**Background**

A components maker with its own production lines and tool shop wants to sell an AC servo motor and its cabinet drive, as a set, to builders of packaging machines and small machine tools. These customers now buy the two halves from different suppliers and match them themselves. Their axes are horizontal and find their zero at start-up, so neither a holding brake nor a stored position is needed.

**Goals**

- 1 kW: 4.8 N m continuous and 14.4 N m peak at 2,000 rpm, from 220 V, 50 or 60 Hz.
- Shaft position resolved to 0.05° or finer.
- Shaft loads of 980 N radial at the middle of the key, with 392 N axial; bearing life of 20,000 h at rated speed.
- Single stops from full speed at peak torque, without outside equipment.
- Set-up at the cabinet without a computer. A fitter must see whether the terminals still hold charge.
- Factory cost of at most 190 US dollars a set at 10,000 sets a year. Two longer, stronger motors will follow and should reuse the tools for the large metal pieces.

**Constraints**

- Motor mounting: 130 mm square flange, 110 h7 pilot 5 mm high, four 9 mm holes on a 145 mm circle. Shaft 22 h6, its tip 57 mm ahead of the flange face, with a keyway for a 6 mm key and an M6 end thread.
- Existing cable sets: four-pole and fifteen-pole round plugs at the motor; 15-pole and 44-pole D-sub and RJ45 plugs at the drive.
- Motor at most 185 mm long behind the flange face and 125 mm high above the axis, sockets capped.
- Drive at most 280 mm high, 115 mm wide and 210 mm deep without plugs. Drives stand in a row 10 mm apart and are fixed and wired from the front.
- Set at most 10 kg.
- Motor to IP65, in oil mist. Cabinet air up to 45 °C.
- Drive to IEC 61800-5-1.

---

## What the loads ask for

- **Power:** 4.8 N m × 209 rad/s = 1.0 kW. A stop at peak torque returns 14.4 × 209 = 3.0 kW.
- **Front bearing:** the radial load acts 29.5 mm ahead of the flange face. With bearing centres at 13.5 and 108 mm behind it, the front one carries 980 × 137.5 / 94.5 = 1,430 N and the rear one 450 N.
- **DC bus:** rectified 220 V gives 311 V.

## Choices that set the layout

| Question | Taken | Alternative | Why it loses |
|---|---|---|---|
| Torque | Direct drive, 10 poles | 0.96 N m motor at 10,000 rpm with a 5:1 gearbox | 0.05° is 3 arcminutes; a cheap gearbox has more backlash than that |
| Winding | 12 tooth coils | 30 slots, distributed | Each coil spans 36°, or 29 mm at 46 mm radius, and its end turns cross the others |
| Motor body | Constant section between two shields | One cast pot | Each longer motor needs a new pot die |
| Position | 2,500-line incremental encoder | Absolute encoder | Nobody needs a stored position, and the cost aim leaves no room for it |
| Drive cooling | Side plate as chassis | Rear plate | It is at most 115 mm wide, so the 160 × 220 mm power board can't lie flat on it |

## Torque from a 44 mm stack

The stator has a 74 mm bore and 88 sheets of 0.5 mm. Rated torque needs a shear stress of 4.8 / (2π × 0.037² × 0.044) = 12.7 kPa in the gap, which is modest for magnets of this grade. The rotor measures 72.8 mm over its glass band, so the gap is 0.6 mm.

Twelve slots and ten poles cog 60 times a turn, once every 6°. The rear half of the rotor stack is turned over, which shifts its magnets by 3°, half a period, and cancels the main cogging wave with one stamping.

Each coil has 53 turns of 0.9 mm wire. The winding gives about 74 V per 1,000 rpm and 1.2 N m/A. At 2,000 rpm that is 148 V, or 209 V peak, well under the bus. Peak torque takes 14.4 / 1.2 = 12 A; I allow 14.5 A for saturation, which is 20.5 A at the crest. The 30 A, 600 V module covers this. Its junction temperature at standstill, estimated at 135 °C, is still to be tested.

## Holding the stator in an aluminium barrel

The housing is shrunk over the stack with 0.15 mm of interference. Aluminium outgrows steel by about 11 × 10⁻⁶ × 120 = 0.0013 mm/K, so the grip lasts to about 130 °C. A spring pin clocks the stack.

Four M5 × 110 screws clamp the housing between the shields. They stand beside the mounting holes, with their heads sunk below the flange face. The corners are notched, which leaves 9.3 mm from each mounting hole's centre to the wall, enough for an M8 socket head.

## Shaft and bearings

A 6306 in front is held both ways by shoulders and retaining rings, so it takes the thrust. A 6204 floats behind against a wave washer. Bending is highest where the 22 mm end meets the journal: 980 × 22.5 / 1,045 mm³ = 21 MPa. Trebled for the sharp step and the keyway's end, that is 63 MPa; C45 endures about 250 MPa in rotating bending.

Life sets the size of the front bearing, and the washer's 100 N adds to an outward thrust. A 6205, rated at 14 kN, would see an equivalent load of about 1.6 kN, and (14 / 1.6)³ million turns at 2,000 rpm is about 5,600 h. A 6305, rated at 22 kN, would carry about 1.7 kN and last only about 18,000 h. The 6306, rated at 27 kN, under about 1.8 kN, lasts (27 / 1.8)³ million turns, or about 28,000 h. It asks for a 30 mm journal and an 82 mm hub, too wide to reach inside the coils. The stack therefore starts 39 mm behind the flange face, which leaves 3 mm between hub and winding insulators. The shield's shoulder is cut back inside 60 mm, so that the inner ring runs free.

## Keeping oil mist out

A lip seal runs on the 30 mm journal. It is drawn with its lip toward the bearing and must be turned to face the mist. Three O-rings of 2 mm cord lie in grooves 1.5 mm deep, a 25% squeeze. Flat gaskets seal the socket block and both sockets. All tie and cover screws lie outside the O-rings of their own joints.

## A drive built on its heat sink

One casting carries the power and control boards, fan, resistor, mounting ears and earth tab. Its 11 fins, 32 mm high and 202 mm long, have 2 × 11 × 0.032 × 0.202 = 0.14 m². At an assumed 20 W/m²K, 50 W of module loss heats them by 18 K, and the braking resistor's full 60 W by another 21 K. A 60 mm fan at the bottom blows up through both fins and electronics.

The 50 ohm resistor takes 390² / 50 = 3.0 kW, the peak braking power, with the bus 10 V under the capacitors' 400 V; the brake circuit's tolerance must be worked out to keep it there. It averages only 60 W, so frequent stops need an outside resistor, for which there are terminals.

The front panel is 76 mm wide and the drive 102 mm. Up to twelve power wires leave sideways into that step, each in its own duct behind the door's sweep, so they stay clear of the next drive. Signal ports face forward. A window for digits and holes for five keys lie behind a flap, and a charge lamp shows behind the terminal door.

## Materials and processes at 10,000 sets

| Pieces | Material | Process | What it asks of the shape |
|---|---|---|---|
| Housing | 6063-T6 | Extruded, sawn, bored | One section; screw channels come free |
| Shields, encoder cover, socket block | A380 | Die cast, then machined | Draft, even walls, 0.5 mm stock on the turned faces |
| Heat sink | A380 | Die cast with slides | Tapered fins, milled module seat |
| Shaft | C45 | Turned, milled, ground | Steps falling from one collar |
| Stator and rotor sheets | M400-50A | Stamped, bonded | Same sheet throughout each stack |
| Balance rings | 6061-T6 | Turned | Material to drill away |
| Winding insulators | PA6-GF30 V0 | Moulded | One form for both ends |
| Case shell, fin cover, front panel | PC-ABS V0 | Moulded with slides | Snaps in place of most screws |
| Flap, door | PC V0 | Moulded | Ears that spring |
| Boards | FR4 | Etched, placed, soldered | Flat seats |
| Gaskets, insulating sheet, labels | NBR, PC, PET | Die cut | Flat outlines |

Bearings, seals, encoder, magnets, sockets, module, capacitors, resistor, fan and connectors are bought.

## Leads that allow assembly

Three phase leads pass a grommet into the socket block and loop there, so the socket is soldered outside and then screwed down. The encoder lead has a loop that lets the cover come off before its plug is drawn. Inside the drive, a stacking connector joins the power and control boards, and a sheathed cable feeds the display.

## Assembly and service

1. Stack, insulate and wind the stator, solder its link board, and shrink the housing on.
2. Build the rotor on the shaft and fit it to the front shield.
3. Guide the rotor into the stator, add the rear shield and tighten the tie screws.
4. Lock the encoder on its flat, turn its case into phase, then fit cover and sockets.
5. Screw fan and resistor to the heat sink and stick the insulating sheet on. Screw the power module down through holes in its board, then solder it.
6. Add control board, shell, fin cover, front, flap and door.

Changing the fan means taking the drive out of its row and removing the front, shell and fin cover, a price of the snapped case.

## Check against the brief

- **1 kW, 4.8 and 14.4 N m at 2,000 rpm:** to be tested; the module's current suffices on paper, but at peak torque the winding's inductance takes part of the voltage left above the 209 V. That share must be worked out for low mains, and the winding's heat at 4.8 N m tested.
- **220 V, 50 or 60 Hz:** met; mains 10% high give a 342 V bus, on 400 V capacitors.
- **0.05° resolution:** met, 360 / 10,000 = 0.036°.
- **Shaft loads:** met, 63 MPa with notches against 250 MPa; the retaining rings hold several kN against the 392 N.
- **20,000 h bearing life:** met, about 28,000 h at full load.
- **Single stops without outside equipment:** to be tested; 3.0 kW peak, 60 W average. A stop's energy, which the load's inertia sets, must first be compared with the resistor's pulse rating.
- **Set-up without a computer:** not shown; the keys and digits aren't in the model yet and must be added.
- **Visible charge:** to be tested; the lamp is there, but it must stay lit down to a safe voltage.
- **Mounting and plugs:** mounting met; 130 mm flange, 110 h7 pilot 5 mm high, four 9 mm holes on 145 mm, 22 h6 shaft 57 mm out, 6 mm keyway, M6. The plugs' poles match; their pin order must be checked against the cable sets.
- **Motor size:** met, 177 mm long and 112 mm above the axis.
- **Drive size:** met, 252 × 102 × 184 mm over the earth screws.
- **Row mounting, front access:** met for space; the upper screw needs a ball-ended key at a slant. Cooling at 10 mm spacing is to be tested.
- **10 kg:** not shown; the estimate of 9.5 kg leaves only 5%, so the masses must be summed piece by piece.
- **IP65, 45 °C, IEC 61800-5-1:** to be tested.
- **190 dollars:** not costed; quotes must be gathered before release. The incremental encoder and snapped case serve it.
- **Longer motors:** met; housing die, sheet tools and shield dies stay.

design.py (build123d, millimetres) builds the pieces and their assembly, and ends with product, the parts list, where each made piece names the folder of its shop programs. Its other words: bodies: what moves as one, the first standing still; joins: how the copies of a body hold; joints: a tree, each at 0 in the pose drawn; holds_by: the pair that keeps a setting, or hand, or load; stops: copies that meet at the end of a range; cables: drawn only; order: each copy with the way it comes from, and how far; show: about six seconds of the product at work; stands: false if it is held, hung or bolted down; mounted: what a wall, door or bench holds; in_place: wound, tied or threaded where it sits; yearly: how many are made in a year; spec: the ratings, loads, sizes and flows of such a product; drives: what moves each axis; tools: tool points with their payload; tolerances: datums, sizes and fits that matter, by piece. Part 1 of 3:

FILE: design.py
"""AC servo motor (130 frame, 1 kW, 4.8 N m, 2000 rpm, 220 V) and its cabinet drive."""

import math
from functools import cache

from build123d import *


# ---------------------------------------------------------------- sizes of the motor
# Motor pieces lie along Z, from the flange face (0) to the rear; Y is up.
STOCK = 0.5  # left on die castings for machining
FRAME, FRAME_CORNER_D, FLANGE_T = 130, 166, 12
PILOT_D, PILOT_BORE, PILOT_H = 110, 100, 5
MOUNT_CIRCLE, MOUNT_D = 145, 9
RIB_COUNT, RIB_T, RIB_TOP, RECESS_FLOOR = 12, 1.8, 0.5, 8
HUB_FACE_D, HUB_D, HUB_END = 50, 82, 28  # inner end
TIE_AT, TIE_HOLE, TIE_HEAD_HOLE, TIE_SEAT, TIE_LENGTH = (58, 34), 5.5, 10, 7.5, 110  # seat and length
TIE_CHANNEL = 6  # in the extrusion
HOUSING_END, SHIELD_END, COVER_END = 111, 121, 177
NOTCH, NOTCH_R = 42, 7
FIN_PITCH, GROOVE_W, GROOVE_DEPTH, WALL_R = 5.6, 2.8, 7, 63
FIRST_GROOVE, SIDE_GROOVES, TOP_GROOVES = 37.6, 6, 4
FLUTES, FLUTE_R = range(53, 64, 2), 0.8  # in the walls of the corner notches
FRONT_BORE, REAR_BORE, COVER_BORE, SPIGOT_H, SPIGOT_PLAY = 120, 118, 72, 6, 0.04
CORD, GLAND_DEPTH, GLAND_FROM, GLAND_W = 2, 1.5, 1.5, 2.7  # O-rings on the spigots
LEAD_IN, RING_LEAD_IN, RIM_WALL, POCKET_R = 0.5, 0.8, 2, 1

SHAFT_D, SHAFT_OUT, SHAFT_SHOULDER = 22, 57, -7  # 22 h6
KEYWAY_W, KEYWAY_DEPTH, KEYWAY_L, KEYWAY_AT = 6, 3.5, 40, -29.5  # for a DIN 6885 A 6 x 6 x 40 key, which is fitted with the coupling
SHAFT_TAP, SHAFT_TAP_DEPTH, SHAFT_CENTRE = 6, 18, 9  # thread
FRONT_BEARING, FRONT_BEARING_AT = (30, 72, 19), 4  # 6306
REAR_BEARING, REAR_BEARING_AT = (20, 47, 14), 101  # 6204
BEARING_GRIP, CORE_GRIP, STATOR_GRIP = 0.01, 0.06, 0.15  # interference on the diameter; the housing grips the stator up to 130 C
SHOULDER_BORE, SHOULDER_RELIEF = 60, 1  # keeps the front shield off the bearing's inner ring
SEAL = (30, 42, 7)  # DIN 3760 lip seal
BORE_RING_GROOVE, BORE_RING_T = 75, 2.5  # DIN 472 for 72
SHAFT_RING_GROOVE, SHAFT_RING_T = 28.6, 1.5  # DIN 471 for 30
COLLAR_D, CORE_SEAT_D, NECK_D, STUB_D, STUB_FROM, SHAFT_END = 38, 28, 26, 9, 118, 144
INDEX_W, INDEX_FLOOR, INDEX_TONGUE, STUB_FLAT = 5, 12.8, 13.1, 4  # a groove for the rotor sheets and a flat for the encoder, in line with the keyway
WAVE_GAP, REAR_HUB_D, REAR_HUB_FROM, REAR_WALL = 1.5, 56, 100, 4

SHEET, SHEETS, STACK_FROM = 0.5, 88, 39  # lamination stacks
STACK = SHEET * SHEETS
STACK_TO = STACK_FROM + STACK
SLOTS, POLES, STATOR_BORE = 12, 10, 74
TOOTH_W, SHOE_BACK, SLOT_BACK, SLOT_MOUTH = 10.5, 38.8, 52, 3
STATOR_PIN_D, STATOR_PIN_L, STATOR_PIN_AT, STATOR_NOTCH = 4, 8, 76, 56.75  # clocks the stack, sprung into hole and notch
ROTOR_D, ROTOR_HOLE_D, ROTOR_HOLE_CIRCLE, ROTOR_HOLES = 65.6, 9, 45, 5
MAGNET_T, MAGNET_EDGE, MAGNET_ARC, MAGNET_SKEW, BAND_T = 3.3, 1.3, 32, 3, 0.3
POLE_RIB_W, POLE_RIB_H = 2.2, 0.8  # on the rotor sheets, between the magnets
BALANCE_D, BALANCE_T = 70, 4
LINER_T, WEDGE_T, CUFF = 0.25, 0.5, 3  # liners and wedges stand a cuff beyond each end of the stack
END_RING_D, END_RING_T, SADDLE_T, SADDLE_R, CHEEK_T, CHEEK_H, INNER_CHEEK_H = 117, 2, 4, 1, 1.6, 11, 8
YOKE_HOLE_D, YOKE_HOLE_R, YOKE_HOLE_ANGLES, YOKE_PEG_L = 2.5, 56.5, (210, 330), 3  # for the insulators' pegs
COIL_FROM, COIL_TO, COIL_WIRE, NEEDLE_LANE = 39.6, 51.7, 0.9, 3  # the lane stays free between two coils
COIL_TURNS, PHASE_OHMS = 53, 0.81  # 74 V at 1000 rpm, 1.2 N m an ampere
COIL_PIN_AT, COIL_PIN_D, COIL_PIN_L, COIL_PIN_SUNK, COIL_PIN_HOLE = (53.7, 7), 1, 9, 4, 1.4
COIL_PIN_GRIP = 0.01  # the pin's knurl cuts into its post, so the post is hardly stretched
BOARD_T = 1.6
LINK_POST_H, LINK_PEG_D, LINK_PEG_L, LINK_PEG_ANGLES = 13.5, 2.5, 3.5, (30, 150, 240)  # unevenly spaced, so that the board goes on one way
LINK_D, LINK_BORE, LINK_AT = 114, 66, STACK_TO + LINK_POST_H
LINK_PAD_R, LINK_PAD_ANGLES = 37, (75, 90, 105)  # U, V, W

BLOCK_W, BLOCK_AT, BLOCK_H, BLOCK_ROOM, BLOCK_FLOOR = 40, 91, 22, 34.5, 3.5  # room and floor
BLOCK_SCREWS, BLOCK_WINDOW = [(x, z) for x in (-13, 13) for z in (-7, 7)], ((-8.5, 8.5), (-12.5, 15))  # across, along
WIRE_HOLE_D, WIRE_HOLE_OFF, LUG_AT = 12, 7, (-4, -4)
GASKET_T, GASKET_FITTED = 1, 0.85  # squeeze
SOCKET_W, SOCKET_HOLES, SOCKET_FLANGE, SOCKET_D, SOCKET_H, SOCKET_TAIL_D = 38, 31, 2.5, 34, 21, 24  # YD28
SOCKET_LOCK_AT = 6  # the screw that holds the insert in its shell
CAP_D, CAP_T, STRAP_W = 38.5, 2.5, 9
COVER_D, COVER_WALL, COVER_RIB_D, COVER_RIB_END, COVER_RIB_T = 79, 3, 85, 169, 2.2  # wall and rear end
COVER_FIN_AT, COVER_FIN_TIP = 24, 38.5
COVER_RIB_ANGLES = (-24, -12, 0, 12, 24)
COVER_SCREW_CIRCLE, COVER_EAR_T = 92, 4
PAD_W, PAD_TOP, PAD_AT, PAD_ROOM, PAD_HOLE = 39, 56.5, 141, 33.5, 24  # room and hole
STUB_HOLE, ENCODER_SEAT_D, ENCODER_SCREW_CIRCLE = 30, 65, 55
ENCODER_D, ENCODER_Z, ENCODER_HUB_D, ENCODER_HUB_Z = 46, (136, 158), 16, (127.5, 134.5)
TETHER_T, TETHER_TRIM = 0.5, 10  # the spring plate's slots let the encoder turn so many degrees each way
NAMEPLATE, NAMEPLATE_AT, LABEL_T = (33, 25), 25.5, 0.2

# ---------------------------------------------------------------- sizes of the drive
# Drive pieces share one frame: X from the front to the rear, Y from the louvred side to the fins, Z up.
DEPTH, WIDTH, HEIGHT = 180, 102, 252
DRIVE_AT, DRIVE_TURN = (156, -142, 0), 11
WALL, GAP = 2.2, 0.2
PLATE_FROM, PLATE_TO, PLATE_FRONT, END_WALL = 53, 57, 24, 4.5
PLATE_MID = (PLATE_FROM + PLATE_TO) / 2
FIN_TIP, FIN_T, FIN_Z, FIN_X = 89, 3, (24, 226), range(37, 138, 10)
EAR_HOLES, EAR_HOLE_D, EAR_R = ((6, 245.5), (96.5, 9.5)), 5.5, 3  # for M5 socket screws
EAR_ROOM = (7.5, 12)  # the fin cover's notch for the lower screw and its washer
SHELL_LAP, COVER_LAPS = (98, 120), ((28.5, 44), (125, 140))  # where the roofs lie over the plate's edge
FLOOR_LAP = (COVER_LAPS[0][0], COVER_LAPS[1][1])
SHELL_BARB, SHELL_CATCH = (104, 114), 50
COVER_BARBS, COVER_CATCH = ((35, 39), (131, 135)), 60
BARB_H, BARB_L, BARB_WINDOW = 2, 4.6, 3.5  # height and length
SHELL_SCREW, SHELL_WELL, SHELL_LUG_Z = (152, 47), (8, 3), (4.8, 11)  # a screw from below locks the shell; the well's width and depth
STAY_W, STAY_T, STAY_H = 8, 1.3, 6  # ribs in the fin cover that bear on the ends of the outer fins
EARTH_Y, EARTH_Z, EARTH_FACE, EARTH_SCREWS = (55, 76), (2.8, 15), 1, ((60.5, 9), (70.5, 9))  # one for the supply's earth, one for the motor's
PANEL_DEPTH, PANEL_W, PANEL_R = 23, 76, 3
PANEL_SCREWS = ((69.5, 39), (69.5, 198))
HOOKS_Z, HOOK_TOP_Y, HOOK_CATCH = ((38, 52), (196, 210)), (21, 35), 27.3
LID_T, FLAP_FROM, FLAP_ARM = 1.6, 189, 4.4  # the arm is the flap's edge beyond its axis, which lands on the roof
FLAP_AXIS, FLAP_EAR = (LID_T + FLAP_ARM, HEIGHT - FLAP_ARM), (LID_T + 2 * FLAP_ARM, HEIGHT - 2 * FLAP_ARM)
FINGER_Y, FINGER_TOP, FINGER_OUT = (20, 28), 197, 3.5
DOOR_Y, DOOR_GAP, DOOR_Z, DOOR_AXIS, TRAY_AT = 31.5, 3, (30, 171), (4.6, 71.9), 9
DOOR_EDGE, NAIL_LIP = DOOR_Y + DOOR_GAP, 1  # a nail hooks behind the lip on the free edge
TERMINAL_SEAT, DUCT_FLOOR, DUCT_W, DUCT_WALL = 14, 18, 8.6, 1.7  # each wire leaves to the side in a duct of its own, behind the door's sweep
FLAP_PIN_D, FLAP_PIN_L, DOOR_PIN_D, DOOR_PIN_L, HINGE_PLAY = 4, 1.3, 3, 1.7, 0.2
FLAP_PIP_D, FLAP_PIP_ARM, FLAP_PIP_DRAFT, FLAP_PINCH = 2, 3.3, 35, 0.25  # two pips spread the tips of the flap's ears, so that it stays where it is put
TONGUE_Y, TONGUE_W, TONGUE_T, TONGUE_BARB, TONGUE_RAMP = DOOR_EDGE + NAIL_LIP, 5, 1.2, 0.6, 0.85  # the door's catch lets go at 3 to 4 N
FLAP_OPEN, DOOR_OPEN = 92, 98
PORT_Y, PORT_FACE = (5.5, 22), 3
PORTS = {"bus": (137, 172), "setup": (114, 133), "encoder": (76, 111), "control": (11, 71)}
DSUB_SCREWS = {"encoder": 25, "control": 47.1}  # IEC 60807-3 shells E and B
LAMP_AT, BADGE, BADGE_DEPTH = (19, 182), ((33, 53), (13, 22)), 0.4
DIGITS_Y, DIGITS_Z, KEYS_Y, KEYS_Z = (7.5, 60.5), (221, 235), (14, 24, 34, 44, 54), 208
LOUVRE_X, LOUVRE_PITCH, LOUVRE_W, LOUVRES = 130, 5.6, 3, 8
LOUVRE_BANKS = ((18, 58), (66, 119), (128, 182), (190, 232))
VENT_X, VENT_PITCH, VENT_W, VENT_ROWS = 42, 5.5, 2.2, ((4, 24), (30, 44))
VENT_PLACES, SHORT_VENTS, SHORT_VENT_END = (*range(6), *range(7, 23)), range(10, 15), 40
SCOOP = ((98, 0), (112, 0.36), (128, 0.68), (145, 0.9), (162, 1), (181, 1))  # x, share of the full depth
SCOOP_W, SCOOP_H = 11.5, 13
COVER_SIDE, GRILLE_X, GRILLE_PITCH, GRILLE_W, GRILLES, GRILLE_Y = 92, 38, 7, 3, 19, (66, 88.5)
FAN, FAN_T, FAN_HOLES, FAN_AT, FAN_SEAT = 60, 15, 50, (72, 59), 20
MODULE, MODULE_H, MODULE_HOLES, MODULE_AT, MODULE_SEAT = (33.8, 48), 12, 53, (82, 104), 51  # EasyPIM 1B
MODULE_PIN_HOLE, MODULE_KEY_HOLE = 1.1, 8  # in the power board, for the 0.64 pins and over the two screws
RESISTOR, RESISTOR_HOLES, RESISTOR_AT, RESISTOR_WAY = (28, 90, 15), 100, (157, 130), (157, 205)
POWER_Y = MODULE_SEAT - MODULE_H  # the power board's back
POWER_OUTLINE = ((12, 23), (172, 23), (172, 243), (30, 243), (30, 170), (12, 170))
SPACER_POSTS, SCREW_POSTS = ((36, 30), (36, 177), (102, 30), (102, 177)), ((165, 30), (165, 236), (36, 236))
SPACER_L = 30
CONTROL_Y = POWER_Y - BOARD_T - SPACER_L  # the control board's parts side
CONTROL_OUTLINE = ((4.6, 9), (108, 9), (108, 183), (28, 183), (28, 173), (4.6, 173))
DISPLAY_X, DISPLAY_Y, DISPLAY_Z, DISPLAY_SCREWS = 11.5, (5.5, 62.5), (177, 245), ((10, 241), (58, 241), (10, 195), (58, 195))
TERMINALS = "L1C L2C L1 L2 L3 P D B N U V W".split()  # from the top
POLE_PITCH, POLE_COUNT, POLE_HOLE, STRIP_AT, STRIP_W = 10, len(TERMINALS), 1.6, (17, 107), 15
CHARGE_LAMP_AT, CHARGE_LAMP_H, CHARGE_LAMP_D = (25.5, 77), 2.5, 2.8  # beside the terminals
CAPACITOR_D, CAPACITOR_H, CAPACITORS = 35, 30, ((70, 210), (112, 210))
STACK_PLUG, STACK_PLUG_ROWS, KEYPAD_HEADER, DISPLAY_HEADER = (82.5, 31), 11, (58, 172), (33, 184)
FAN_HEADER, RESISTOR_HEADER, CUT_OUT_HEADER = (126, 29), (150, 150), (138, 153)
RATING_LABEL, CAUTION_LABEL, TEST_LABEL, WARNING_LABEL = (54, 47, 73, 117), (48, 22, 73, 68), (19, 36, 47, 222), (22, 25, 64, 158)  # size, centre

SUB = Mode.SUBTRACT
PITCH = {3: 0.5, 4: 0.7, 5: 0.8, 6: 1}


# ---------------------------------------------------------------- features
def polar(r, angle):
    return r * math.cos(math.radians(angle)), r * math.sin(math.radians(angle))


def spun(point, angle):
    return tuple(Vector(point).rotate(Axis.Z, angle))[:2]


def mid(span):
    return (span[0] + span[1]) / 2


def outline(points, plane=Plane.XY):
    """A face through (u, v) or (u, v, corner radius)."""
    face = Face(Wire.make_polygon([p[:2] for p in points]))
    for u, v, radius in (p for p in points if len(p) == 3):
        face = face.fillet_2d(radius, [face.vertices().sort_by_distance((u, v, 0))[0]])
    return plane * (face if face.normal_at().Z > 0 else -face)


def turn(profile, mode=Mode.ADD):
    """Revolves (r, z) about Z."""
    revolve(outline(profile, Plane.XZ), Axis.Z, mode=mode)


def tube(outer, inner, z0, z1, mode=Mode.ADD):
    turn([(inner / 2, z0), (outer / 2, z0), (outer / 2, z1), (inner / 2, z1)], mode)


def prism(x, y, z, pull=None, draft=1.0):
    """A box over three spans. With pull (0, 1, 2: X, Y, Z) it narrows by the draft from the first end of that span to the second."""
    spans = (x, y, z)
    if pull is None:
        return Solid.make_box(*(abs(b - a) for a, b in spans), Plane(origin=tuple(min(s) for s in spans)))
    u, v = (s for k, s in enumerate(spans) if k != pull)
    ends = []
    for at in spans[pull]:
        less = abs(at - spans[pull][0]) * math.tan(math.radians(draft))
        corners = [[u[0] + less, v[0] + less], [u[1] - less, v[0] + less], [u[1] - less, v[1] - less], [u[0] + less, v[1] - less]]
        ends.append(Wire.make_polygon([(*c[:pull], at, *c[pull:]) for c in corners]))
    return Solid.make_loft(ends, ruled=True)


def slab(x, y, z, mode=Mode.ADD, pull=None, draft=1.0):
    add(prism(x, y, z, pull, draft), mode=mode)


def pegs(d, places, along, length, mode=Mode.ADD, draft=0.0):
    """Round pins, bosses or holes, from each place along a direction."""
    tip = d / 2 - length * math.tan(math.radians(draft))
    planes = [Plane(origin=p, z_dir=along) for p in places]
    add([Solid.make_cone(d / 2, tip, length, p) if draft else Solid.make_cylinder(d / 2, length, p) for p in planes], mode=mode)


def drill_depth(d, depth):
    return depth + 3 * PITCH[d]


def tapped(d, places, along, depth):
    """Blind threads, with the tap drill's hole and point beyond them."""
    core, deep = (d - PITCH[d]) / 2, drill_depth(d, depth)
    hole = Solid.revolve(outline([(0, 0), (d / 2, 0), (d / 2, depth), (core, depth), (core, deep), (0, deep + 0.6 * core)], Plane.XZ), 360, Axis.Z)
    add([Plane(origin=p, z_dir=along) * hole for p in places], mode=SUB)


def square(side):
    return [(a * side / 2, b * side / 2) for a, b in ((1, 1), (-1, 1), (-1, -1), (1, -1))]


def at_z(places, z):
    return [(x, y, z) for x, y in places]


def at_y(places, y):
    return [(x, y, z) for x, z in places]


def at_x(places, x):
    return [(x, y, z) for y, z in places]


QUARTERS = (0, 90, 180, 270)
TIES = [spun(TIE_AT, a) for a in QUARTERS]
MOUNTS = [polar(MOUNT_CIRCLE / 2, 45 + a) for a in QUARTERS]
COVER_SCREWS = [polar(COVER_SCREW_CIRCLE / 2, 45 + a) for a in QUARTERS]
ENCODER_SCREW_ANGLES = (30, 150, 270)
ENCODER_SCREWS = [polar(ENCODER_SCREW_CIRCLE / 2, a) for a in ENCODER_SCREW_ANGLES]
TEETH = [k * 360 / SLOTS for k in range(SLOTS)]
FRONT_BEARING_END = FRONT_BEARING_AT + FRONT_BEARING[2]
REAR_BEARING_END = REAR_BEARING_AT + REAR_BEARING[2]
REAR_FLOOR = REAR_BEARING_END + WAVE_GAP
RING_PLAY = 0.1


def spigot(bore, root, way):
    """(r, z) along a spigot from its root to its tip, and the corners of its O-ring groove."""
    r = (bore - SPIGOT_PLAY) / 2
    skin = [(r, root), (r, root + way * (SPIGOT_H - LEAD_IN)), (r - LEAD_IN, root + way * SPIGOT_H)]
    z0, z1 = root + way * GLAND_FROM, root + way * (GLAND_FROM + GLAND_W)
    return skin, [(bore / 2 - GLAND_DEPTH, z0), (bore, z0), (bore, z1), (bore / 2 - GLAND_DEPTH, z1)]


def gland_middle(root, way):
    return root + way * (GLAND_FROM + GLAND_W / 2)


# ---------------------------------------------------------------- motor: shields, housing and cover
def flange_outline(z, inset):
    with BuildSketch(Plane.XY.offset(z)) as sketch:
        Rectangle(FRAME - 2 * inset, FRAME - 2 * inset)
        Circle(FRAME_CORNER_D / 2 - inset, mode=Mode.INTERSECT)
    return sketch.sketch


def cross_outline(z, inset=0.0):
    half, notch = FRAME / 2 - inset, NOTCH - inset
    quarter = [((half, notch), 0.8), ((notch, notch), NOTCH_R + inset), ((notch, half), 0.8)]
    return outline([(*spun(p, a), r) for a in QUARTERS for p, r in quarter], Plane.XY.offset(z))


def rim_pockets(edge, inner, bosses, top, depth):
    """Pockets round a shield's rim, between its outer wall, its spigot and its bosses"""
    with BuildPart(mode=Mode.PRIVATE) as part:
        with BuildSketch(Plane.XY.offset(top)) as mouths:
            add(edge(0, RIM_WALL))
            Circle(inner / 2, mode=SUB)
            for d, places in bosses:
                with Locations(places):
                    Circle(d / 2, mode=SUB)
            cores = [offset(face, -POCKET_R, mode=Mode.PRIVATE) for face in mouths.faces() if face.area > 40]
            add([offset(core, POCKET_R, mode=Mode.PRIVATE) for core in cores], mode=Mode.REPLACE)
        extrude(amount=-depth, taper=2.5)
        fillet(part.edges().group_by(Axis.Z)[0], 0.6)
    return part.part


@cache
def front_shield_casting():
    face, back, rim = -STOCK, FLANGE_T + STOCK, FLANGE_T + SPIGOT_H + STOCK
    pilot, recess, hub, seal, seat, spigot_r = PILOT_D / 2, PILOT_BORE / 2, HUB_D / 2, SEAL[1] / 2, FRONT_BEARING[1] / 2, FRONT_BORE / 2
    with BuildPart() as part:
        loft([flange_outline(face, 0), flange_outline(back, 0.3)], ruled=True)
        tube(2 * spigot_r - 4, 0, face, back, SUB)
        turn([(seal - 0.75, -PILOT_H), (HUB_FACE_D / 2, -PILOT_H), (hub - 1.5, 1.5, 3), (hub - 0.8, RECESS_FLOOR, 1.5), (recess - 0.7, RECESS_FLOOR, 1.5), (recess, -PILOT_H),
              (pilot + 0.4, -PILOT_H), (pilot + 0.6, face), (spigot_r + 0.6, face), (spigot_r + 0.6, back), (spigot_r + 0.4, rim), (spigot_r - 3.2, rim),
              (spigot_r - 3.7, 4, 1), (recess + 3.2, 4, 1), (recess + 2.8, FLANGE_T, 1), (hub, FLANGE_T, 1.5), (hub - 0.4, HUB_END + STOCK),
              (seat - 0.25, HUB_END + STOCK), (seat - 0.75, FRONT_BEARING_AT + STOCK), (seal - 0.4, FRONT_BEARING_AT + STOCK)])
        with BuildPart(mode=Mode.PRIVATE) as rib:
            root = RIB_T / 2 + 0.5
            extrude(outline([(-RIB_T / 2, RIB_TOP), (RIB_T / 2, RIB_TOP), (root, RECESS_FLOOR + 1), (-root, RECESS_FLOOR + 1)], Plane.YZ.offset(seat - 0.2)), recess - seat + 1.2)
        with PolarLocations(0, RIB_COUNT):
            add(rib.part)
        pegs(MOUNT_D - 0.4, at_z(MOUNTS, back), (0, 0, -1), back - face, SUB, 2.5)
        pegs(TIE_HEAD_HOLE - 1, at_z(TIES, face), (0, 0, 1), TIE_SEAT, SUB, 4)
        pegs(TIE_HOLE - 0.5, at_z(TIES, face + TIE_SEAT), (0, 0, 1), back - face - TIE_SEAT, SUB, 3)
        add(rim_pockets(flange_outline, FRONT_BORE + 1.4, [(18.5, MOUNTS), (13.5, TIES)], back, 7), mode=SUB)
    return part.part


FRONT_FACE_CUT = [(PILOT_D / 2 - LEAD_IN, -PILOT_H), (PILOT_D / 2, LEAD_IN - PILOT_H), (PILOT_D / 2, 0), (FRAME_CORNER_D / 2 + 1, 0)]
FRONT_SPIGOT, FRONT_GLAND = spigot(FRONT_BORE, FLANGE_T, 1)
FRONT_SEAT_CUT = [(FRONT_BEARING[1] / 2 + LEAD_IN, HUB_END), (FRONT_BEARING[1] / 2, HUB_END - LEAD_IN), (FRONT_BEARING[1] / 2, FRONT_BEARING_AT),
                  (SHOULDER_BORE / 2, FRONT_BEARING_AT), (SHOULDER_BORE / 2, FRONT_BEARING_AT - SHOULDER_RELIEF),
                  (SEAL[1] / 2, FRONT_BEARING_AT - SHOULDER_RELIEF), (SEAL[1] / 2, -PILOT_H - 1)]
SEAL_LEAD_IN = [(SEAL[1] / 2 + LEAD_IN, -PILOT_H), (SEAL[1] / 2, LEAD_IN - PILOT_H)]


def make_front_shield():
    far = FRAME_CORNER_D
    with BuildPart() as part:
        add(front_shield_casting())
        turn([*FRONT_FACE_CUT, (far, -PILOT_H)], SUB)
        turn([(far, FLANGE_T), *FRONT_SPIGOT, (HUB_D / 2 + 5, FLANGE_T + SPIGOT_H), (HUB_D / 2 + 5, HUB_END), *FRONT_SEAT_CUT, (0, -PILOT_H - 1), (0, HUB_END + 2), (far, HUB_END + 2)], SUB)
        turn([*SEAL_LEAD_IN, (0, LEAD_IN - PILOT_H), (0, -PILOT_H)], SUB)
        turn(FRONT_GLAND, SUB)
        tube(BORE_RING_GROOVE, 0, FRONT_BEARING_END, FRONT_BEARING_END + BORE_RING_T + RING_PLAY, SUB)
        pegs(MOUNT_D, at_z(MOUNTS, 0), (0, 0, 1), FLANGE_T, SUB)
        pegs(TIE_HOLE, at_z(TIES, 0), (0, 0, 1), FLANGE_T, SUB)
        pegs(TIE_HEAD_HOLE, at_z(TIES, 0), (0, 0, 1), TIE_SEAT, SUB)
    return part.part


@cache
def housing_section(bore):
    """The extrusion: finned sides, fluted corner notches and four channels for the tie screws."""
    half = FRAME / 2
    with BuildSketch() as sketch:
        add(cross_outline(0))
        for angle in QUARTERS:
            with Locations(Rot(0, 0, angle)):
                for k in range(TOP_GROOVES if angle % 180 else SIDE_GROOVES):
                    for across in (FIRST_GROOVE - k * FIN_PITCH, k * FIN_PITCH - FIRST_GROOVE):
                        depth = min(half - math.sqrt(WALL_R**2 - across**2), GROOVE_DEPTH) if abs(across - TIE_AT[1]) > FIN_PITCH else 2.6
                        with Locations((half, across)):
                            RectangleRounded(2 * depth, GROOVE_W, 0.8, mode=SUB)
                with Locations([p for f in FLUTES for p in ((f, NOTCH + 0.4), (NOTCH + 0.4, f))]):
                    Circle(FLUTE_R, mode=SUB)
        with Locations(TIES):
            Circle(TIE_CHANNEL / 2, mode=SUB)
        Circle(bore / 2, mode=SUB)
    return sketch.sketch


HOUSING_CUT = [(FRONT_BORE / 2 + RING_LEAD_IN, FLANGE_T), (FRONT_BORE / 2, FLANGE_T + RING_LEAD_IN), (FRONT_BORE / 2, STACK_TO), (REAR_BORE / 2, STACK_TO),
               (REAR_BORE / 2, HOUSING_END - RING_LEAD_IN), (REAR_BORE / 2 + RING_LEAD_IN, HOUSING_END)]
HOUSING_TAPS = [(x, FRAME / 2, BLOCK_AT + z) for x, z in BLOCK_SCREWS]
HOUSING_WAY, HOUSING_PIN = (0, FRAME / 2, BLOCK_AT + WIRE_HOLE_OFF), (0, FRAME / 2, STATOR_PIN_AT)
HOUSING_EARTH = (LUG_AT[0], FRAME / 2, BLOCK_AT + LUG_AT[1])  # its seat and those of the block's screws are masked in painting


def make_housing():
    with BuildPart() as part:
        extrude(Pos(0, 0, FLANGE_T) * housing_section(REAR_BORE - 1), HOUSING_END - FLANGE_T, dir=(0, 0, 1))
        turn([(0, FLANGE_T), *HOUSING_CUT, (0, HOUSING_END)], SUB)
        pegs(WIRE_HOLE_D, [HOUSING_WAY], (0, -1, 0), 10, SUB)
        pegs(3, HOUSING_TAPS, (0, -1, 0), 10, SUB)
        pegs(4, [HOUSING_EARTH], (0, -1, 0), 10, SUB)
        pegs(STATOR_PIN_D, [HOUSING_PIN], (0, -1, 0), 10, SUB)
    return part.part


@cache
def rear_shield_casting():
    face, back, floor = HOUSING_END - STOCK, SHIELD_END + STOCK, SHIELD_END - REAR_WALL
    inner_rim, outer_rim = face - SPIGOT_H, back + SPIGOT_H
    seat, hub, big, small = REAR_BEARING[1] / 2, REAR_HUB_D / 2, REAR_BORE / 2, COVER_BORE / 2
    with BuildPart() as part:
        loft([cross_outline(face), cross_outline(back, 0.3)], ruled=True)
        tube(2 * big - 4, 0, face, back, SUB)
        turn([(STUB_HOLE / 2 - 0.4, REAR_FLOOR - STOCK), (seat - 0.75, REAR_FLOOR - STOCK), (seat - 0.25, REAR_HUB_FROM - STOCK), (hub - 0.5, REAR_HUB_FROM - STOCK),
              (hub, floor, 1.5), (big - 4.3, floor, 1.5), (big - 3.7, inner_rim), (big + 0.4, inner_rim), (big + 0.6, face), (big + 0.6, back), (small + 0.6, back),
              (small + 0.4, outer_rim), (ENCODER_SEAT_D / 2 - 0.3, outer_rim), (ENCODER_SEAT_D / 2 - 0.7, back), (STUB_HOLE / 2 - 0.7, back)])
        pegs(8.5, at_z(COVER_SCREWS, floor + 1), (0, 0, -1), 10, draft=2)
        pegs(7, at_z(ENCODER_SCREWS, floor + 1), (0, 0, -1), 9, draft=2)
        pegs(3.8, at_z(TIES, back), (0, 0, -1), back - face, SUB, 2.5)
        add(rim_pockets(cross_outline, REAR_BORE - 3, [(13, TIES)], back, 6), mode=SUB)
    return part.part


REAR_SPIGOT, REAR_GLAND = spigot(REAR_BORE, HOUSING_END, -1)
COVER_SPIGOT, COVER_GLAND = spigot(COVER_BORE, SHIELD_END, 1)
REAR_SEAT_CUT = [(REAR_BEARING[1] / 2 + LEAD_IN, REAR_HUB_FROM), (REAR_BEARING[1] / 2, REAR_HUB_FROM + LEAD_IN), (REAR_BEARING[1] / 2, REAR_FLOOR),
                 (STUB_HOLE / 2, REAR_FLOOR), (STUB_HOLE / 2, SHIELD_END + 1)]
ENCODER_SEAT_CUT = [(ENCODER_SEAT_D / 2, SHIELD_END + SPIGOT_H), (ENCODER_SEAT_D / 2, SHIELD_END), (STUB_HOLE / 2 + LEAD_IN, SHIELD_END), (STUB_HOLE / 2, SHIELD_END - LEAD_IN)]
COVER_TAP_DEPTH, ENCODER_TAP_DEPTH = 7.5, 8.5


def make_rear_shield():
    far = FRAME_CORNER_D
    with BuildPart() as part:
        add(rear_shield_casting())
        turn([(far, HOUSING_END), *REAR_SPIGOT, (REAR_HUB_D / 2 + 5, HOUSING_END - SPIGOT_H), (REAR_HUB_D / 2 + 5, REAR_HUB_FROM), *REAR_SEAT_CUT, (0, SHIELD_END + 1),
              (0, REAR_HUB_FROM - 2), (far, REAR_HUB_FROM - 2)], SUB)
        turn([(far, SHIELD_END), *COVER_SPIGOT, *ENCODER_SEAT_CUT, (0, SHIELD_END - LEAD_IN), (0, SHIELD_END + 8), (far, SHIELD_END + 8)], SUB)
        turn(REAR_GLAND, SUB)
        turn(COVER_GLAND, SUB)
        pegs(5, at_z(TIES, HOUSING_END), (0, 0, 1), SHIELD_END - HOUSING_END, SUB)
        tapped(4, at_z(COVER_SCREWS, SHIELD_END), (0, 0, -1), COVER_TAP_DEPTH)
        tapped(3, at_z(ENCODER_SCREWS, SHIELD_END), (0, 0, -1), ENCODER_TAP_DEPTH)
    return part.part


PAD_END = PAD_AT + PAD_W / 2
PAD_TAPS = [(x, PAD_TOP, PAD_AT + z) for x, z in square(SOCKET_HOLES)]
SOCKET_TAP_DEPTH = 6.5


def cover_room():
    r, top = COVER_BORE / 2, COVER_END - COVER_WALL
    return [(0, SHIELD_END - STOCK), (r - 0.3, SHIELD_END - STOCK), (r - 0.55, SHIELD_END + SPIGOT_H + 1), (r - 1.4, top, 2), (0, top)]


@cache
def pad_room():
    """The pocket under the encoder's socket, with a boss in each corner and a way for the lead"""
    top = PAD_TOP + STOCK
    deep = top - COVER_FIN_AT
    with BuildPart() as part:
        slab((-PAD_ROOM / 2, PAD_ROOM / 2), (top, COVER_FIN_AT), (PAD_AT - PAD_ROOM / 2, PAD_AT + PAD_ROOM / 2), pull=1, draft=1.2)
        pegs(6.6, [(x, COVER_FIN_AT, z) for x, _, z in PAD_TAPS], (0, 1, 0), deep, SUB, 1.2)
        tube(COVER_D - 0.6, 0, SHIELD_END, COVER_END, SUB)
        pegs(PAD_HOLE, [(0, top, PAD_AT)], (0, -1, 0), deep, draft=2)
    return part.part


@cache
def encoder_cover_casting():
    mouth, r = SHIELD_END - STOCK, COVER_D / 2
    with BuildPart() as part:
        turn([(0, mouth), (r, mouth), (r - 0.8, COVER_END, 4), (0, COVER_END)])
        with BuildPart(mode=Mode.PRIVATE) as rib:
            slab((r - 2.5, COVER_RIB_D / 2 + 0.5), (-COVER_RIB_T / 2 - 0.6, COVER_RIB_T / 2 + 0.6), (mouth, COVER_RIB_END), pull=2, draft=0.8)
        with Locations([Rot(0, 0, side + a) for side in (0, 180, 270) for a in COVER_RIB_ANGLES]):
            add(rib.part)
        with BuildPart(mode=Mode.PRIVATE) as corner:
            fin, reach = (COVER_FIN_AT - 1.6, COVER_FIN_AT + 1.6), (COVER_FIN_AT + 2, COVER_FIN_TIP + 0.6)
            slab(fin, reach, (mouth, COVER_RIB_END), pull=2, draft=0.8)
            slab(reach, fin, (mouth, COVER_RIB_END), pull=2, draft=0.8)
            ear = (COVER_FIN_AT, COVER_FIN_TIP - 0.5)
            extrude(outline([(ear[0], ear[0]), (ear[1], ear[0]), (ear[1], ear[1], 5), (ear[0], ear[1])], Plane.XY.offset(mouth)), COVER_EAR_T + STOCK, taper=2)
        with PolarLocations(0, 4):
            add(corner.part)
        slab((-PAD_W / 2 - 0.4, PAD_W / 2 + 0.4), (COVER_FIN_AT, PAD_TOP + 2), (mouth, PAD_END), pull=2, draft=0.8)
        slab((-r, r), (PAD_TOP + STOCK, PAD_TOP + 5), (mouth, COVER_END), SUB)
        turn(cover_room(), SUB)
        add(pad_room(), mode=SUB)
    return part.part


COVER_CUT = [(COVER_BORE / 2 + RING_LEAD_IN, SHIELD_END), (COVER_BORE / 2, SHIELD_END + RING_LEAD_IN), (COVER_BORE / 2, SHIELD_END + SPIGOT_H + 0.5), (COVER_BORE / 2 - 1, SHIELD_END + SPIGOT_H + 1.5)]


def make_encoder_cover():
    with BuildPart() as part:
        add(encoder_cover_casting())
        turn([(FRAME, SHIELD_END - 1), (FRAME, SHIELD_END), *COVER_CUT, (0, COVER_CUT[-1][1]), (0, SHIELD_END - 1)], SUB)
        slab((-PAD_W, PAD_W), (PAD_TOP, PAD_TOP + 1), (SHIELD_END, COVER_END), SUB)
        pegs(4.5, at_z(COVER_SCREWS, SHIELD_END), (0, 0, 1), COVER_EAR_T, SUB)
        tapped(3, PAD_TAPS, (0, -1, 0), SOCKET_TAP_DEPTH)
    return part.part


# The block, gaskets and sockets stand along their own Z; their -Y is the motor's rear.
BLOCK_HOLES = [(x, -z) for x, z in BLOCK_SCREWS]
BLOCK_WAY = (BLOCK_WINDOW[0], (-BLOCK_WINDOW[1][1], -BLOCK_WINDOW[1][0]))


@cache
def socket_block_casting():
    with BuildPart() as part:
        with BuildSketch():
            RectangleRounded(BLOCK_W, BLOCK_W, 2)
        extrude(amount=BLOCK_H, taper=1.1)
        inside = (-BLOCK_ROOM / 2, BLOCK_ROOM / 2)
        slab(inside, inside, (BLOCK_H, BLOCK_FLOOR), SUB, pull=2, draft=1.2)
        pegs(6.2, at_z(square(SOCKET_HOLES), BLOCK_FLOOR), (0, 0, 1), BLOCK_H - BLOCK_FLOOR, draft=1.2)
        slab(*((a - 0.3, b + 0.3) for a, b in BLOCK_WAY), (BLOCK_FLOOR, 0), SUB, pull=2, draft=5)
    return part.part


def make_socket_block():
    with BuildPart() as part:
        add(socket_block_casting())
        pegs(3.4, at_z(BLOCK_HOLES, 0), (0, 0, 1), BLOCK_FLOOR, SUB)
        tapped(3, at_z(square(SOCKET_HOLES), BLOCK_H), (0, 0, -1), SOCKET_TAP_DEPTH)
    return part.part


def gasket(side, holes, windows=()):
    with BuildPart() as part:
        with BuildSketch():
            RectangleRounded(side, side, 2)
            for d, place in holes:
                with Locations(place):
                    Circle(d / 2, mode=SUB)
            for corners in windows:
                add(outline(corners), mode=SUB)
        extrude(amount=GASKET_T)
    return part.part


BLOCK_GASKET = (BLOCK_W + 2, [(3.4, p) for p in BLOCK_HOLES], [[(BLOCK_WAY[0][i], BLOCK_WAY[1][j], 1.5) for i, j in ((0, 0), (1, 0), (1, 1), (0, 1))]])
SOCKET_GASKET = (SOCKET_W + 2, [(SOCKET_TAIL_D + 1, (0, 0)), *((3.4, p) for p in square(SOCKET_HOLES))])


def make_block_gasket():
    return gasket(*BLOCK_GASKET)


def make_socket_gasket():
    return gasket(*SOCKET_GASKET)


SOCKET_TAIL, SOCKET_CUP = 5, 4
POWER_PINS = square(9)
ENCODER_PINS = [polar(8.5, 36 * k) for k in range(10)] + [polar(3.8, 72 * k) for k in range(5)]


def socket(pins, pin_d):
    with BuildPart() as part:
        with BuildSketch():
            RectangleRounded(SOCKET_W, SOCKET_W, 3)
            with Locations(square(SOCKET_HOLES)):
                Circle(1.7, mode=SUB)
        extrude(amount=SOCKET_FLANGE)
        tube(SOCKET_D, SOCKET_D - 5, SOCKET_FLANGE, SOCKET_H)
        tube(SOCKET_TAIL_D, 0, -SOCKET_TAIL, 0)
        with Locations(Plane(origin=(0, SOCKET_D / 2 - 0.2, SOCKET_LOCK_AT), z_dir=(0, 1, 0))):
            add(pan_screw(2.2, 2))
        pegs(pin_d, at_z(pins, -SOCKET_TAIL - SOCKET_CUP), (0, 0, 1), SOCKET_TAIL + SOCKET_CUP + 14)
    return part.part


def make_power_socket():
    return socket(POWER_PINS, 2.5)


def make_encoder_socket():
    return socket(ENCODER_PINS, 1.2)


def make_dust_cap():
    r, plug, top = CAP_D / 2, SOCKET_D / 2 - 2.5, SOCKET_H + CAP_T
    with BuildPart() as part:
        turn([(0, SOCKET_H), (plug - 1.5, SOCKET_H), (plug - 1.5, SOCKET_H - 4), (plug + 0.3, SOCKET_H - 4), (plug + 0.3, SOCKET_H), (r, SOCKET_H, 0.8), (r, top, 1.2),
              (r - 3.4, top), (r - 3.8, top - 0.8), (r - 5.4, top - 0.8), (r - 5.8, top), (0, top)])
        with BuildSketch(Plane.XY.offset(SOCKET_H + 0.4)), Locations((r + 1, 0)):
            SlotOverall(12, 8)
        extrude(amount=1.5)
        with BuildSketch(Plane.XZ):
            with BuildLine():
                outer = ThreePointArc((-r + 1.5, top - 0.4), (-r - 5.5, SOCKET_H / 2 + 1), (-SOCKET_W / 2 - 1.3, 0))
                inner = ThreePointArc((-r + 1.5, top - 2), (-r - 4.3, SOCKET_H / 2 + 1), (-SOCKET_W / 2, 0.4))
                Line(outer @ 0, inner @ 0)
                Line(outer @ 1, inner @ 1)
            make_face()
        extrude(amount=STRAP_W / 2, both=True)
    return part.part


# ---------------------------------------------------------------- motor: stator
def slot_wall(inset=0.0):
    """Half a slot beside the tooth on X, from the shoe's tip to the middle of the slot's back."""
    half = math.radians(180 / SLOTS)
    shoe, back, flank = SHOE_BACK + inset, SLOT_BACK - inset, TOOTH_W / 2 + inset
    return [(shoe, shoe * math.tan(half) - SLOT_MOUTH / 2 / math.cos(half)), (shoe, flank), (back, flank), (back, back * math.tan(half))]


def both_walls(wall):
    return wall + [spun((x, -y), 360 / SLOTS) for x, y in wall[-2::-1]]


def slot_outline():
    mouth = [spun((STATOR_BORE / 2 - 1.5, side * SLOT_MOUTH / 2), 180 / SLOTS) for side in (-1, 1)]
    return [mouth[0], *both_walls(slot_wall()), mouth[1]]


STATOR_D = FRONT_BORE + STATOR_GRIP
PIN_NOTCH = [(side * STATOR_PIN_D / 2, y) for side, y in ((-1, STATOR_NOTCH), (1, STATOR_NOTCH), (1, STATOR_D / 2 + 0.5), (-1, STATOR_D / 2 + 0.5))]
YOKE_HOLES = [polar(YOKE_HOLE_R, a) for a in YOKE_HOLE_ANGLES]


def make_stator_lamination():
    with BuildPart() as part:
        with BuildSketch():
            Circle(STATOR_D / 2)
            Circle(STATOR_BORE / 2, mode=SUB)
            with PolarLocations(0, SLOTS):
                add(outline(slot_outline()), mode=SUB)
            add(outline(PIN_NOTCH), mode=SUB)
            with Locations(YOKE_HOLES):
                Circle(YOKE_HOLE_D / 2, mode=SUB)
        extrude(amount=SHEET)
    return part.part


def make_stator_pin():
    r = STATOR_PIN_D / 2 + 0.02
    with BuildPart() as part:
        turn([(r - 0.8, 0), (r - 0.2, 0), (r, 0.6), (r, STATOR_PIN_L - 0.6), (r - 0.2, STATOR_PIN_L), (r - 0.8, STATOR_PIN_L)])
    return part.part


def make_slot_liner():
    with BuildPart() as part:
        extrude(outline(both_walls(slot_wall()) + both_walls(slot_wall(LINER_T))[::-1], Plane.XY.offset(-CUFF)), STACK + 2 * CUFF)
    return part.part


def beside_middle(x, gap=0.0):
    """The point at x that lies so far short of the slot's middle line."""
    half = math.radians(180 / SLOTS)
    return x, x * math.tan(half) - gap / math.cos(half)


FORMER = TOOTH_W / 2 + LINER_T
PIN_PAIR = [(COIL_PIN_AT[0], side * COIL_PIN_AT[1]) for side in (-1, 1)]
COIL_PINS = [spun(p, a) for a in TEETH for p in PIN_PAIR]
LINK_PEGS = [polar(COIL_PIN_AT[0] + 0.3, a) for a in LINK_PEG_ANGLES]
LINK_PADS = [polar(LINK_PAD_R, a) for a in LINK_PAD_ANGLES]


def make_slot_wedge():
    """A T: its head shuts the slot over the liner's lips, and its web parts the two coils."""
    lip, head, back = SHOE_BACK + LINER_T, SHOE_BACK + LINER_T + WEDGE_T, SLOT_BACK - LINER_T
    half = [beside_middle(lip), (lip, FORMER + 0.1), (head, FORMER + 0.1), beside_middle(head, WEDGE_T / 2), beside_middle(back, WEDGE_T / 2), beside_middle(back)]
    with BuildPart() as part:
        extrude(outline(both_walls(half)[:-1], Plane.XY.offset(-CUFF)), STACK + 2 * CUFF)
    return part.part


SADDLE_CORES = [Rot(0, 0, a) * prism((COIL_FROM + 1, SLOT_BACK - 1.5), (2 - TOOTH_W / 2, TOOTH_W / 2 - 2), (0, SADDLE_T - END_RING_T), 2, 3) for a in TEETH]


@cache
def make_tooth_insulator():
    """One ring for each end of the stack: a saddle and cheeks on every tooth, posts for the coil pins, and pegs for the stack and the link board."""
    with BuildPart() as part:
        with BuildSketch():
            Circle(END_RING_D / 2)
            RegularPolygon(SLOT_BACK, SLOTS, major_radius=False, rotation=180 / SLOTS, mode=SUB)
        extrude(amount=END_RING_T)
        for across, lean, mode in ((SLOT_BACK + CHEEK_T + 0.2, -0.15, Mode.ADD), (SLOT_BACK, 0.15, SUB)):
            for z, r in ((END_RING_T, across), (CHEEK_H, across + lean)):
                with BuildSketch(Plane.XY.offset(z)):
                    RegularPolygon(r, SLOTS, major_radius=False, rotation=180 / SLOTS)
            loft(ruled=True, mode=mode)
        with BuildPart(mode=Mode.PRIVATE) as tooth:
            flank, (shoe, tip) = TOOTH_W / 2, beside_middle(SHOE_BACK - CHEEK_T, SLOT_MOUTH / 2)
            saddle = [(-flank, 0), (flank, 0), (flank, SADDLE_T, SADDLE_R), (-flank, SADDLE_T, SADDLE_R)]
            extrude(outline(saddle, Plane.YZ.offset(SHOE_BACK - 0.5)), SLOT_BACK - SHOE_BACK + 1)
            slab((shoe, SHOE_BACK), (-tip, tip), (0, INNER_CHEEK_H), pull=2)
        with PolarLocations(0, SLOTS):
            add(tooth.part)
        add(SADDLE_CORES, mode=SUB)
        pegs(3.2, at_z(COIL_PINS, END_RING_T), (0, 0, 1), CHEEK_H - END_RING_T, draft=1)
        pegs(COIL_PIN_D - COIL_PIN_GRIP, at_z(COIL_PINS, CHEEK_H), (0, 0, -1), COIL_PIN_SUNK, SUB)
        pegs(3.8, at_z(LINK_PEGS, END_RING_T), (0, 0, 1), LINK_POST_H - END_RING_T, draft=0.8)
        pegs(LINK_PEG_D, at_z(LINK_PEGS, LINK_POST_H), (0, 0, 1), BOARD_T)
        pegs(LINK_PEG_D, at_z(LINK_PEGS, LINK_POST_H + BOARD_T), (0, 0, 1), LINK_PEG_L - BOARD_T, draft=12)
        pegs(YOKE_HOLE_D + 0.08, at_z(YOKE_HOLES, 0), (0, 0, -1), YOKE_PEG_L - 1)
        pegs(YOKE_HOLE_D + 0.08, at_z(YOKE_HOLES, 1 - YOKE_PEG_L), (0, 0, -1), 1, draft=25)
    return part.part


def make_coil_pin():
    r = COIL_PIN_D / 2
    with BuildPart() as part:
        turn([(0, 0), (r - 0.3, 0), (r, 0.6), (r, COIL_PIN_L - 0.6), (r - 0.3, COIL_PIN_L), (0, COIL_PIN_L)])
    return part.part


def make_coil():
    """The turns round one tooth; each end is wrapped round a pin."""
    high, wrap = STACK + 2 * SADDLE_T, STACK + CHEEK_H
    with BuildPart() as part:
        for x, y in (beside_middle(x, NEEDLE_LANE / 2) for x in (COIL_FROM, COIL_TO)):
            with BuildSketch(Plane.YZ.offset(x)), Locations((0, STACK / 2)):
                RectangleRounded(2 * y, high + 2 * (y - FORMER), y - FORMER + SADDLE_R)
        loft(ruled=True)
        with BuildSketch(Plane.YZ.offset(COIL_FROM)), Locations((0, STACK / 2)):
            RectangleRounded(2 * FORMER, high, SADDLE_R)
        extrude(amount=COIL_TO - COIL_FROM, mode=SUB)
        for x, y in PIN_PAIR:
            start = (COIL_TO - 1.5, y, wrap - 4)
            with BuildLine():
                FilletPolyline(start, (start[0], y, wrap + COIL_WIRE), (x, y, wrap + COIL_WIRE), radius=1.2)
            with BuildSketch(Plane(origin=start)):
                Circle(COIL_WIRE / 2)
            sweep()
        pegs(COIL_PIN_D + 2 * COIL_WIRE, at_z(PIN_PAIR, wrap), (0, 0, 1), 2 * COIL_WIRE)
        pegs(COIL_PIN_D, at_z(PIN_PAIR, wrap), (0, 0, 1), 2 * COIL_WIRE, SUB)
    return part.part


def make_link_board():
    with BuildPart() as part:
        tube(LINK_D, LINK_BORE, 0, BOARD_T)
        pegs(COIL_PIN_HOLE, at_z(COIL_PINS, 0), (0, 0, 1), BOARD_T, SUB)
        pegs(LINK_PEG_D + 0.2, at_z(LINK_PEGS, 0), (0, 0, 1), BOARD_T, SUB)
    return part.part


# ---------------------------------------------------------------- motor: rotor
FRONT_JOURNAL, REAR_JOURNAL, CORE_SEAT = FRONT_BEARING[0] + BEARING_GRIP, REAR_BEARING[0] + BEARING_GRIP, CORE_SEAT_D + CORE_GRIP
SHAFT_FRONT = [(SHAFT_D / 2 - 1, -SHAFT_OUT), (SHAFT_D / 2, 1 - SHAFT_OUT), (SHAFT_D / 2, SHAFT_SHOULDER), (FRONT_JOURNAL / 2 - 0.6, SHAFT_SHOULDER), (FRONT_JOURNAL / 2, SHAFT_SHOULDER + 1.5),
               (FRONT_JOURNAL / 2, FRONT_BEARING_END), (COLLAR_D / 2, FRONT_BEARING_END)]
SHAFT_REAR = [(STUB_D / 2 - LEAD_IN, SHAFT_END), (STUB_D / 2, SHAFT_END - LEAD_IN), (STUB_D / 2, STUB_FROM), (REAR_JOURNAL / 2 - LEAD_IN, STUB_FROM), (REAR_JOURNAL / 2, STUB_FROM - 1),
              (REAR_JOURNAL / 2, REAR_BEARING_AT), (NECK_D / 2, REAR_BEARING_AT), (NECK_D / 2, STACK_TO + BALANCE_T + 3), (CORE_SEAT / 2, STACK_TO + BALANCE_T + 1),
              (CORE_SEAT / 2, STACK_FROM - BALANCE_T), (COLLAR_D / 2, STACK_FROM - BALANCE_T)]
SHAFT_GROOVE = (FRONT_BEARING_AT - SHAFT_RING_T - RING_PLAY, FRONT_BEARING_AT)
STUB_CENTRE = 4
INDEX_CUTS = [(INDEX_FLOOR, (STACK_FROM, STACK_TO + BALANCE_T + 3)), (STUB_FLAT, (ENCODER_HUB_Z[0], SHAFT_END + INDEX_W))]

def make_shaft():
    with BuildPart() as part:
        turn([(0, -SHAFT_OUT), *SHAFT_FRONT, *SHAFT_REAR[::-1], (0, SHAFT_END)])
        tube(COLLAR_D, SHAFT_RING_GROOVE, *SHAFT_GROOVE, SUB)
        with BuildSketch(Plane.XZ.offset(KEYWAY_DEPTH - SHAFT_D / 2)), Locations((0, KEYWAY_AT)):
            SlotOverall(KEYWAY_L, KEYWAY_W, rotation=90)
        extrude(amount=-KEYWAY_DEPTH, mode=SUB)
        tapped(SHAFT_TAP, [(0, 0, -SHAFT_OUT)], (0, 0, 1), SHAFT_TAP_DEPTH)
        turn([(0, -SHAFT_OUT), (SHAFT_CENTRE / 2, -SHAFT_OUT), (0, SHAFT_CENTRE / 2 - SHAFT_OUT)], SUB)
        for floor, span in INDEX_CUTS:
            with BuildSketch(Plane.XZ.offset(-floor)), Locations((0, mid(span))):
                SlotCenterToCenter(span[1] - span[0], INDEX_W, rotation=90)
            extrude(amount=-KEYWAY_DEPTH, mode=SUB)
        turn([(0, SHAFT_END), (STUB_CENTRE / 2, SHAFT_END), (0, SHAFT_END - STUB_CENTRE / 2)], SUB)
    return part.part


ROTOR_HOLE_PLACES = [polar(ROTOR_HOLE_CIRCLE / 2, 90 + (k + 0.5) * 360 / ROTOR_HOLES) for k in range(ROTOR_HOLES)]
POLE_ANGLES = [90 + k * 360 / POLES - MAGNET_SKEW / 2 for k in range(POLES)]


def make_rotor_lamination():
    """The poles lie half the skew beside the tongue, so the rear half of the stack, turned over, gives the whole skew."""
    with BuildPart() as part:
        with BuildSketch():
            Circle(ROTOR_D / 2)
            with PolarLocations(ROTOR_D / 2, POLES, POLE_ANGLES[0] + 180 / POLES):
                RectangleRounded(2 * POLE_RIB_H, POLE_RIB_W, 0.3)
            Circle(CORE_SEAT_D / 2, mode=SUB)
            with Locations((0, INDEX_TONGUE + 1)):
                RectangleRounded(INDEX_W - 0.1, 2, 0.25)
            with Locations(ROTOR_HOLE_PLACES):
                Circle(ROTOR_HOLE_D / 2, mode=SUB)
        extrude(amount=SHEET)
    return part.part


BALANCE_BORE = [(CORE_SEAT_D / 2 + LEAD_IN, BALANCE_T), (CORE_SEAT_D / 2, BALANCE_T - LEAD_IN), (CORE_SEAT_D / 2, LEAD_IN), (CORE_SEAT_D / 2 + LEAD_IN, 0)]


def make_balance_ring():
    with BuildPart() as part:
        turn([*BALANCE_BORE, (BALANCE_D / 2, 0), (BALANCE_D / 2, BALANCE_T)])
    return part.part


def make_magnet():
    r, half = ROTOR_D / 2, MAGNET_ARC / 2
    with BuildPart() as part:
        with BuildSketch():
            with BuildLine():
                seat = ThreePointArc(polar(r, -half), (r, 0), polar(r, half))
                crown = ThreePointArc(polar(r + MAGNET_EDGE, -half), (r + MAGNET_T, 0), polar(r + MAGNET_EDGE, half))
                Line(seat @ 0, crown @ 0)
                Line(seat @ 1, crown @ 1)
            make_face()
        extrude(amount=STACK / 2, dir=(0, 0, 1))
    return part.part


def make_magnet_band():
    with BuildPart() as part:
        tube(ROTOR_D + 2 * (MAGNET_T + BAND_T), ROTOR_D + 2 * MAGNET_T, 0, STACK)
    return part.part


# ---------------------------------------------------------------- motor: bought parts
def bearing_ring(size, outer):
    bore, outside, width = size
    land, ball, row = 0.16 * (outside - bore), 0.29 * (outside - bore), (outside + bore) / 4
    with BuildPart() as part:
        if outer:
            tube(outside, outside - 2 * land, 0, width)
            for z in (0.3, width - 1.3):
                tube(outside - land, bore + 2 * land + 0.2, z, z + 1)
        else:
            tube(bore + 2 * land, bore, 0, width)
        with Locations((0, 0, width / 2)):
            Torus(row, ball / 2 + (0 if outer else 0.03), mode=Mode.ADD if outer else SUB)
    return part.part


def make_front_bearing_outer():
    return bearing_ring(FRONT_BEARING, True)


def make_front_bearing_inner():
    return bearing_ring(FRONT_BEARING, False)


def make_rear_bearing_outer():
    return bearing_ring(REAR_BEARING, True)


def make_rear_bearing_inner():
    return bearing_ring(REAR_BEARING, False)


def retaining_ring(outer, inner, thick):
    with BuildPart() as part:
        tube(outer, inner, 0, thick)
        slab((-2.5, 2.5), (0, outer), (0, thick), SUB)
    return part.part


def make_bore_ring():
    return retaining_ring(BORE_RING_GROOVE, BORE_RING_GROOVE - 9, BORE_RING_T)


def make_shaft_ring():
    return retaining_ring(SHAFT_RING_GROOVE + 6, SHAFT_RING_GROOVE, SHAFT_RING_T)


def make_wave_washer():
    with BuildPart() as part:
        tube(REAR_BEARING[1] - 0.6, REAR_BEARING[1] - 7.5, 0, WAVE_GAP)
    return part.part


def make_shaft_seal():
    lip, case, width = FRONT_JOURNAL / 2 - 0.3, SEAL[1] / 2 + 0.11, SEAL[2]
    with BuildPart() as part:
        turn([(lip + 1.5, 0), (case - 3.5, 0), (case - 3, 0.8), (case - 2, 0.8), (case - 1.5, 0), (case, 0), (case, width), (case - 1.6, width), (case - 1.6, 2.2), (lip + 3, 2.2),
              (lip + 2.5, width - 1), (lip + 0.8, width - 1), (lip, width - 2), (lip, width - 2.5)])
    return part.part


def o_ring(bore):
    with BuildPart() as part:
        Torus(bore / 2 - GLAND_DEPTH + CORD / 2, CORD / 2)
    return part.part


def make_front_o_ring():
    return o_ring(FRONT_BORE)


def make_rear_o_ring():
    return o_ring(REAR_BORE)


def make_cover_o_ring():
    return o_ring(COVER_BORE)


ENCODER_PLUG = (-6, 8, ENCODER_Z[1] + 3)
HUB_SCREW_ANGLES, HUB_SCREW_L = (90, 210), 4  # the first bears on the flat


def encoder_spindle(play):
    """(r, z) of the hollow shaft and its disc inside the case."""
    disc = mid(ENCODER_Z) + 3
    return [(0, ENCODER_HUB_Z[1]), (6 + play, ENCODER_HUB_Z[1]), (6 + play, disc - play), (19 + play, disc - play), (19 + play, disc + 1 + play), (0, disc + 1 + play)]
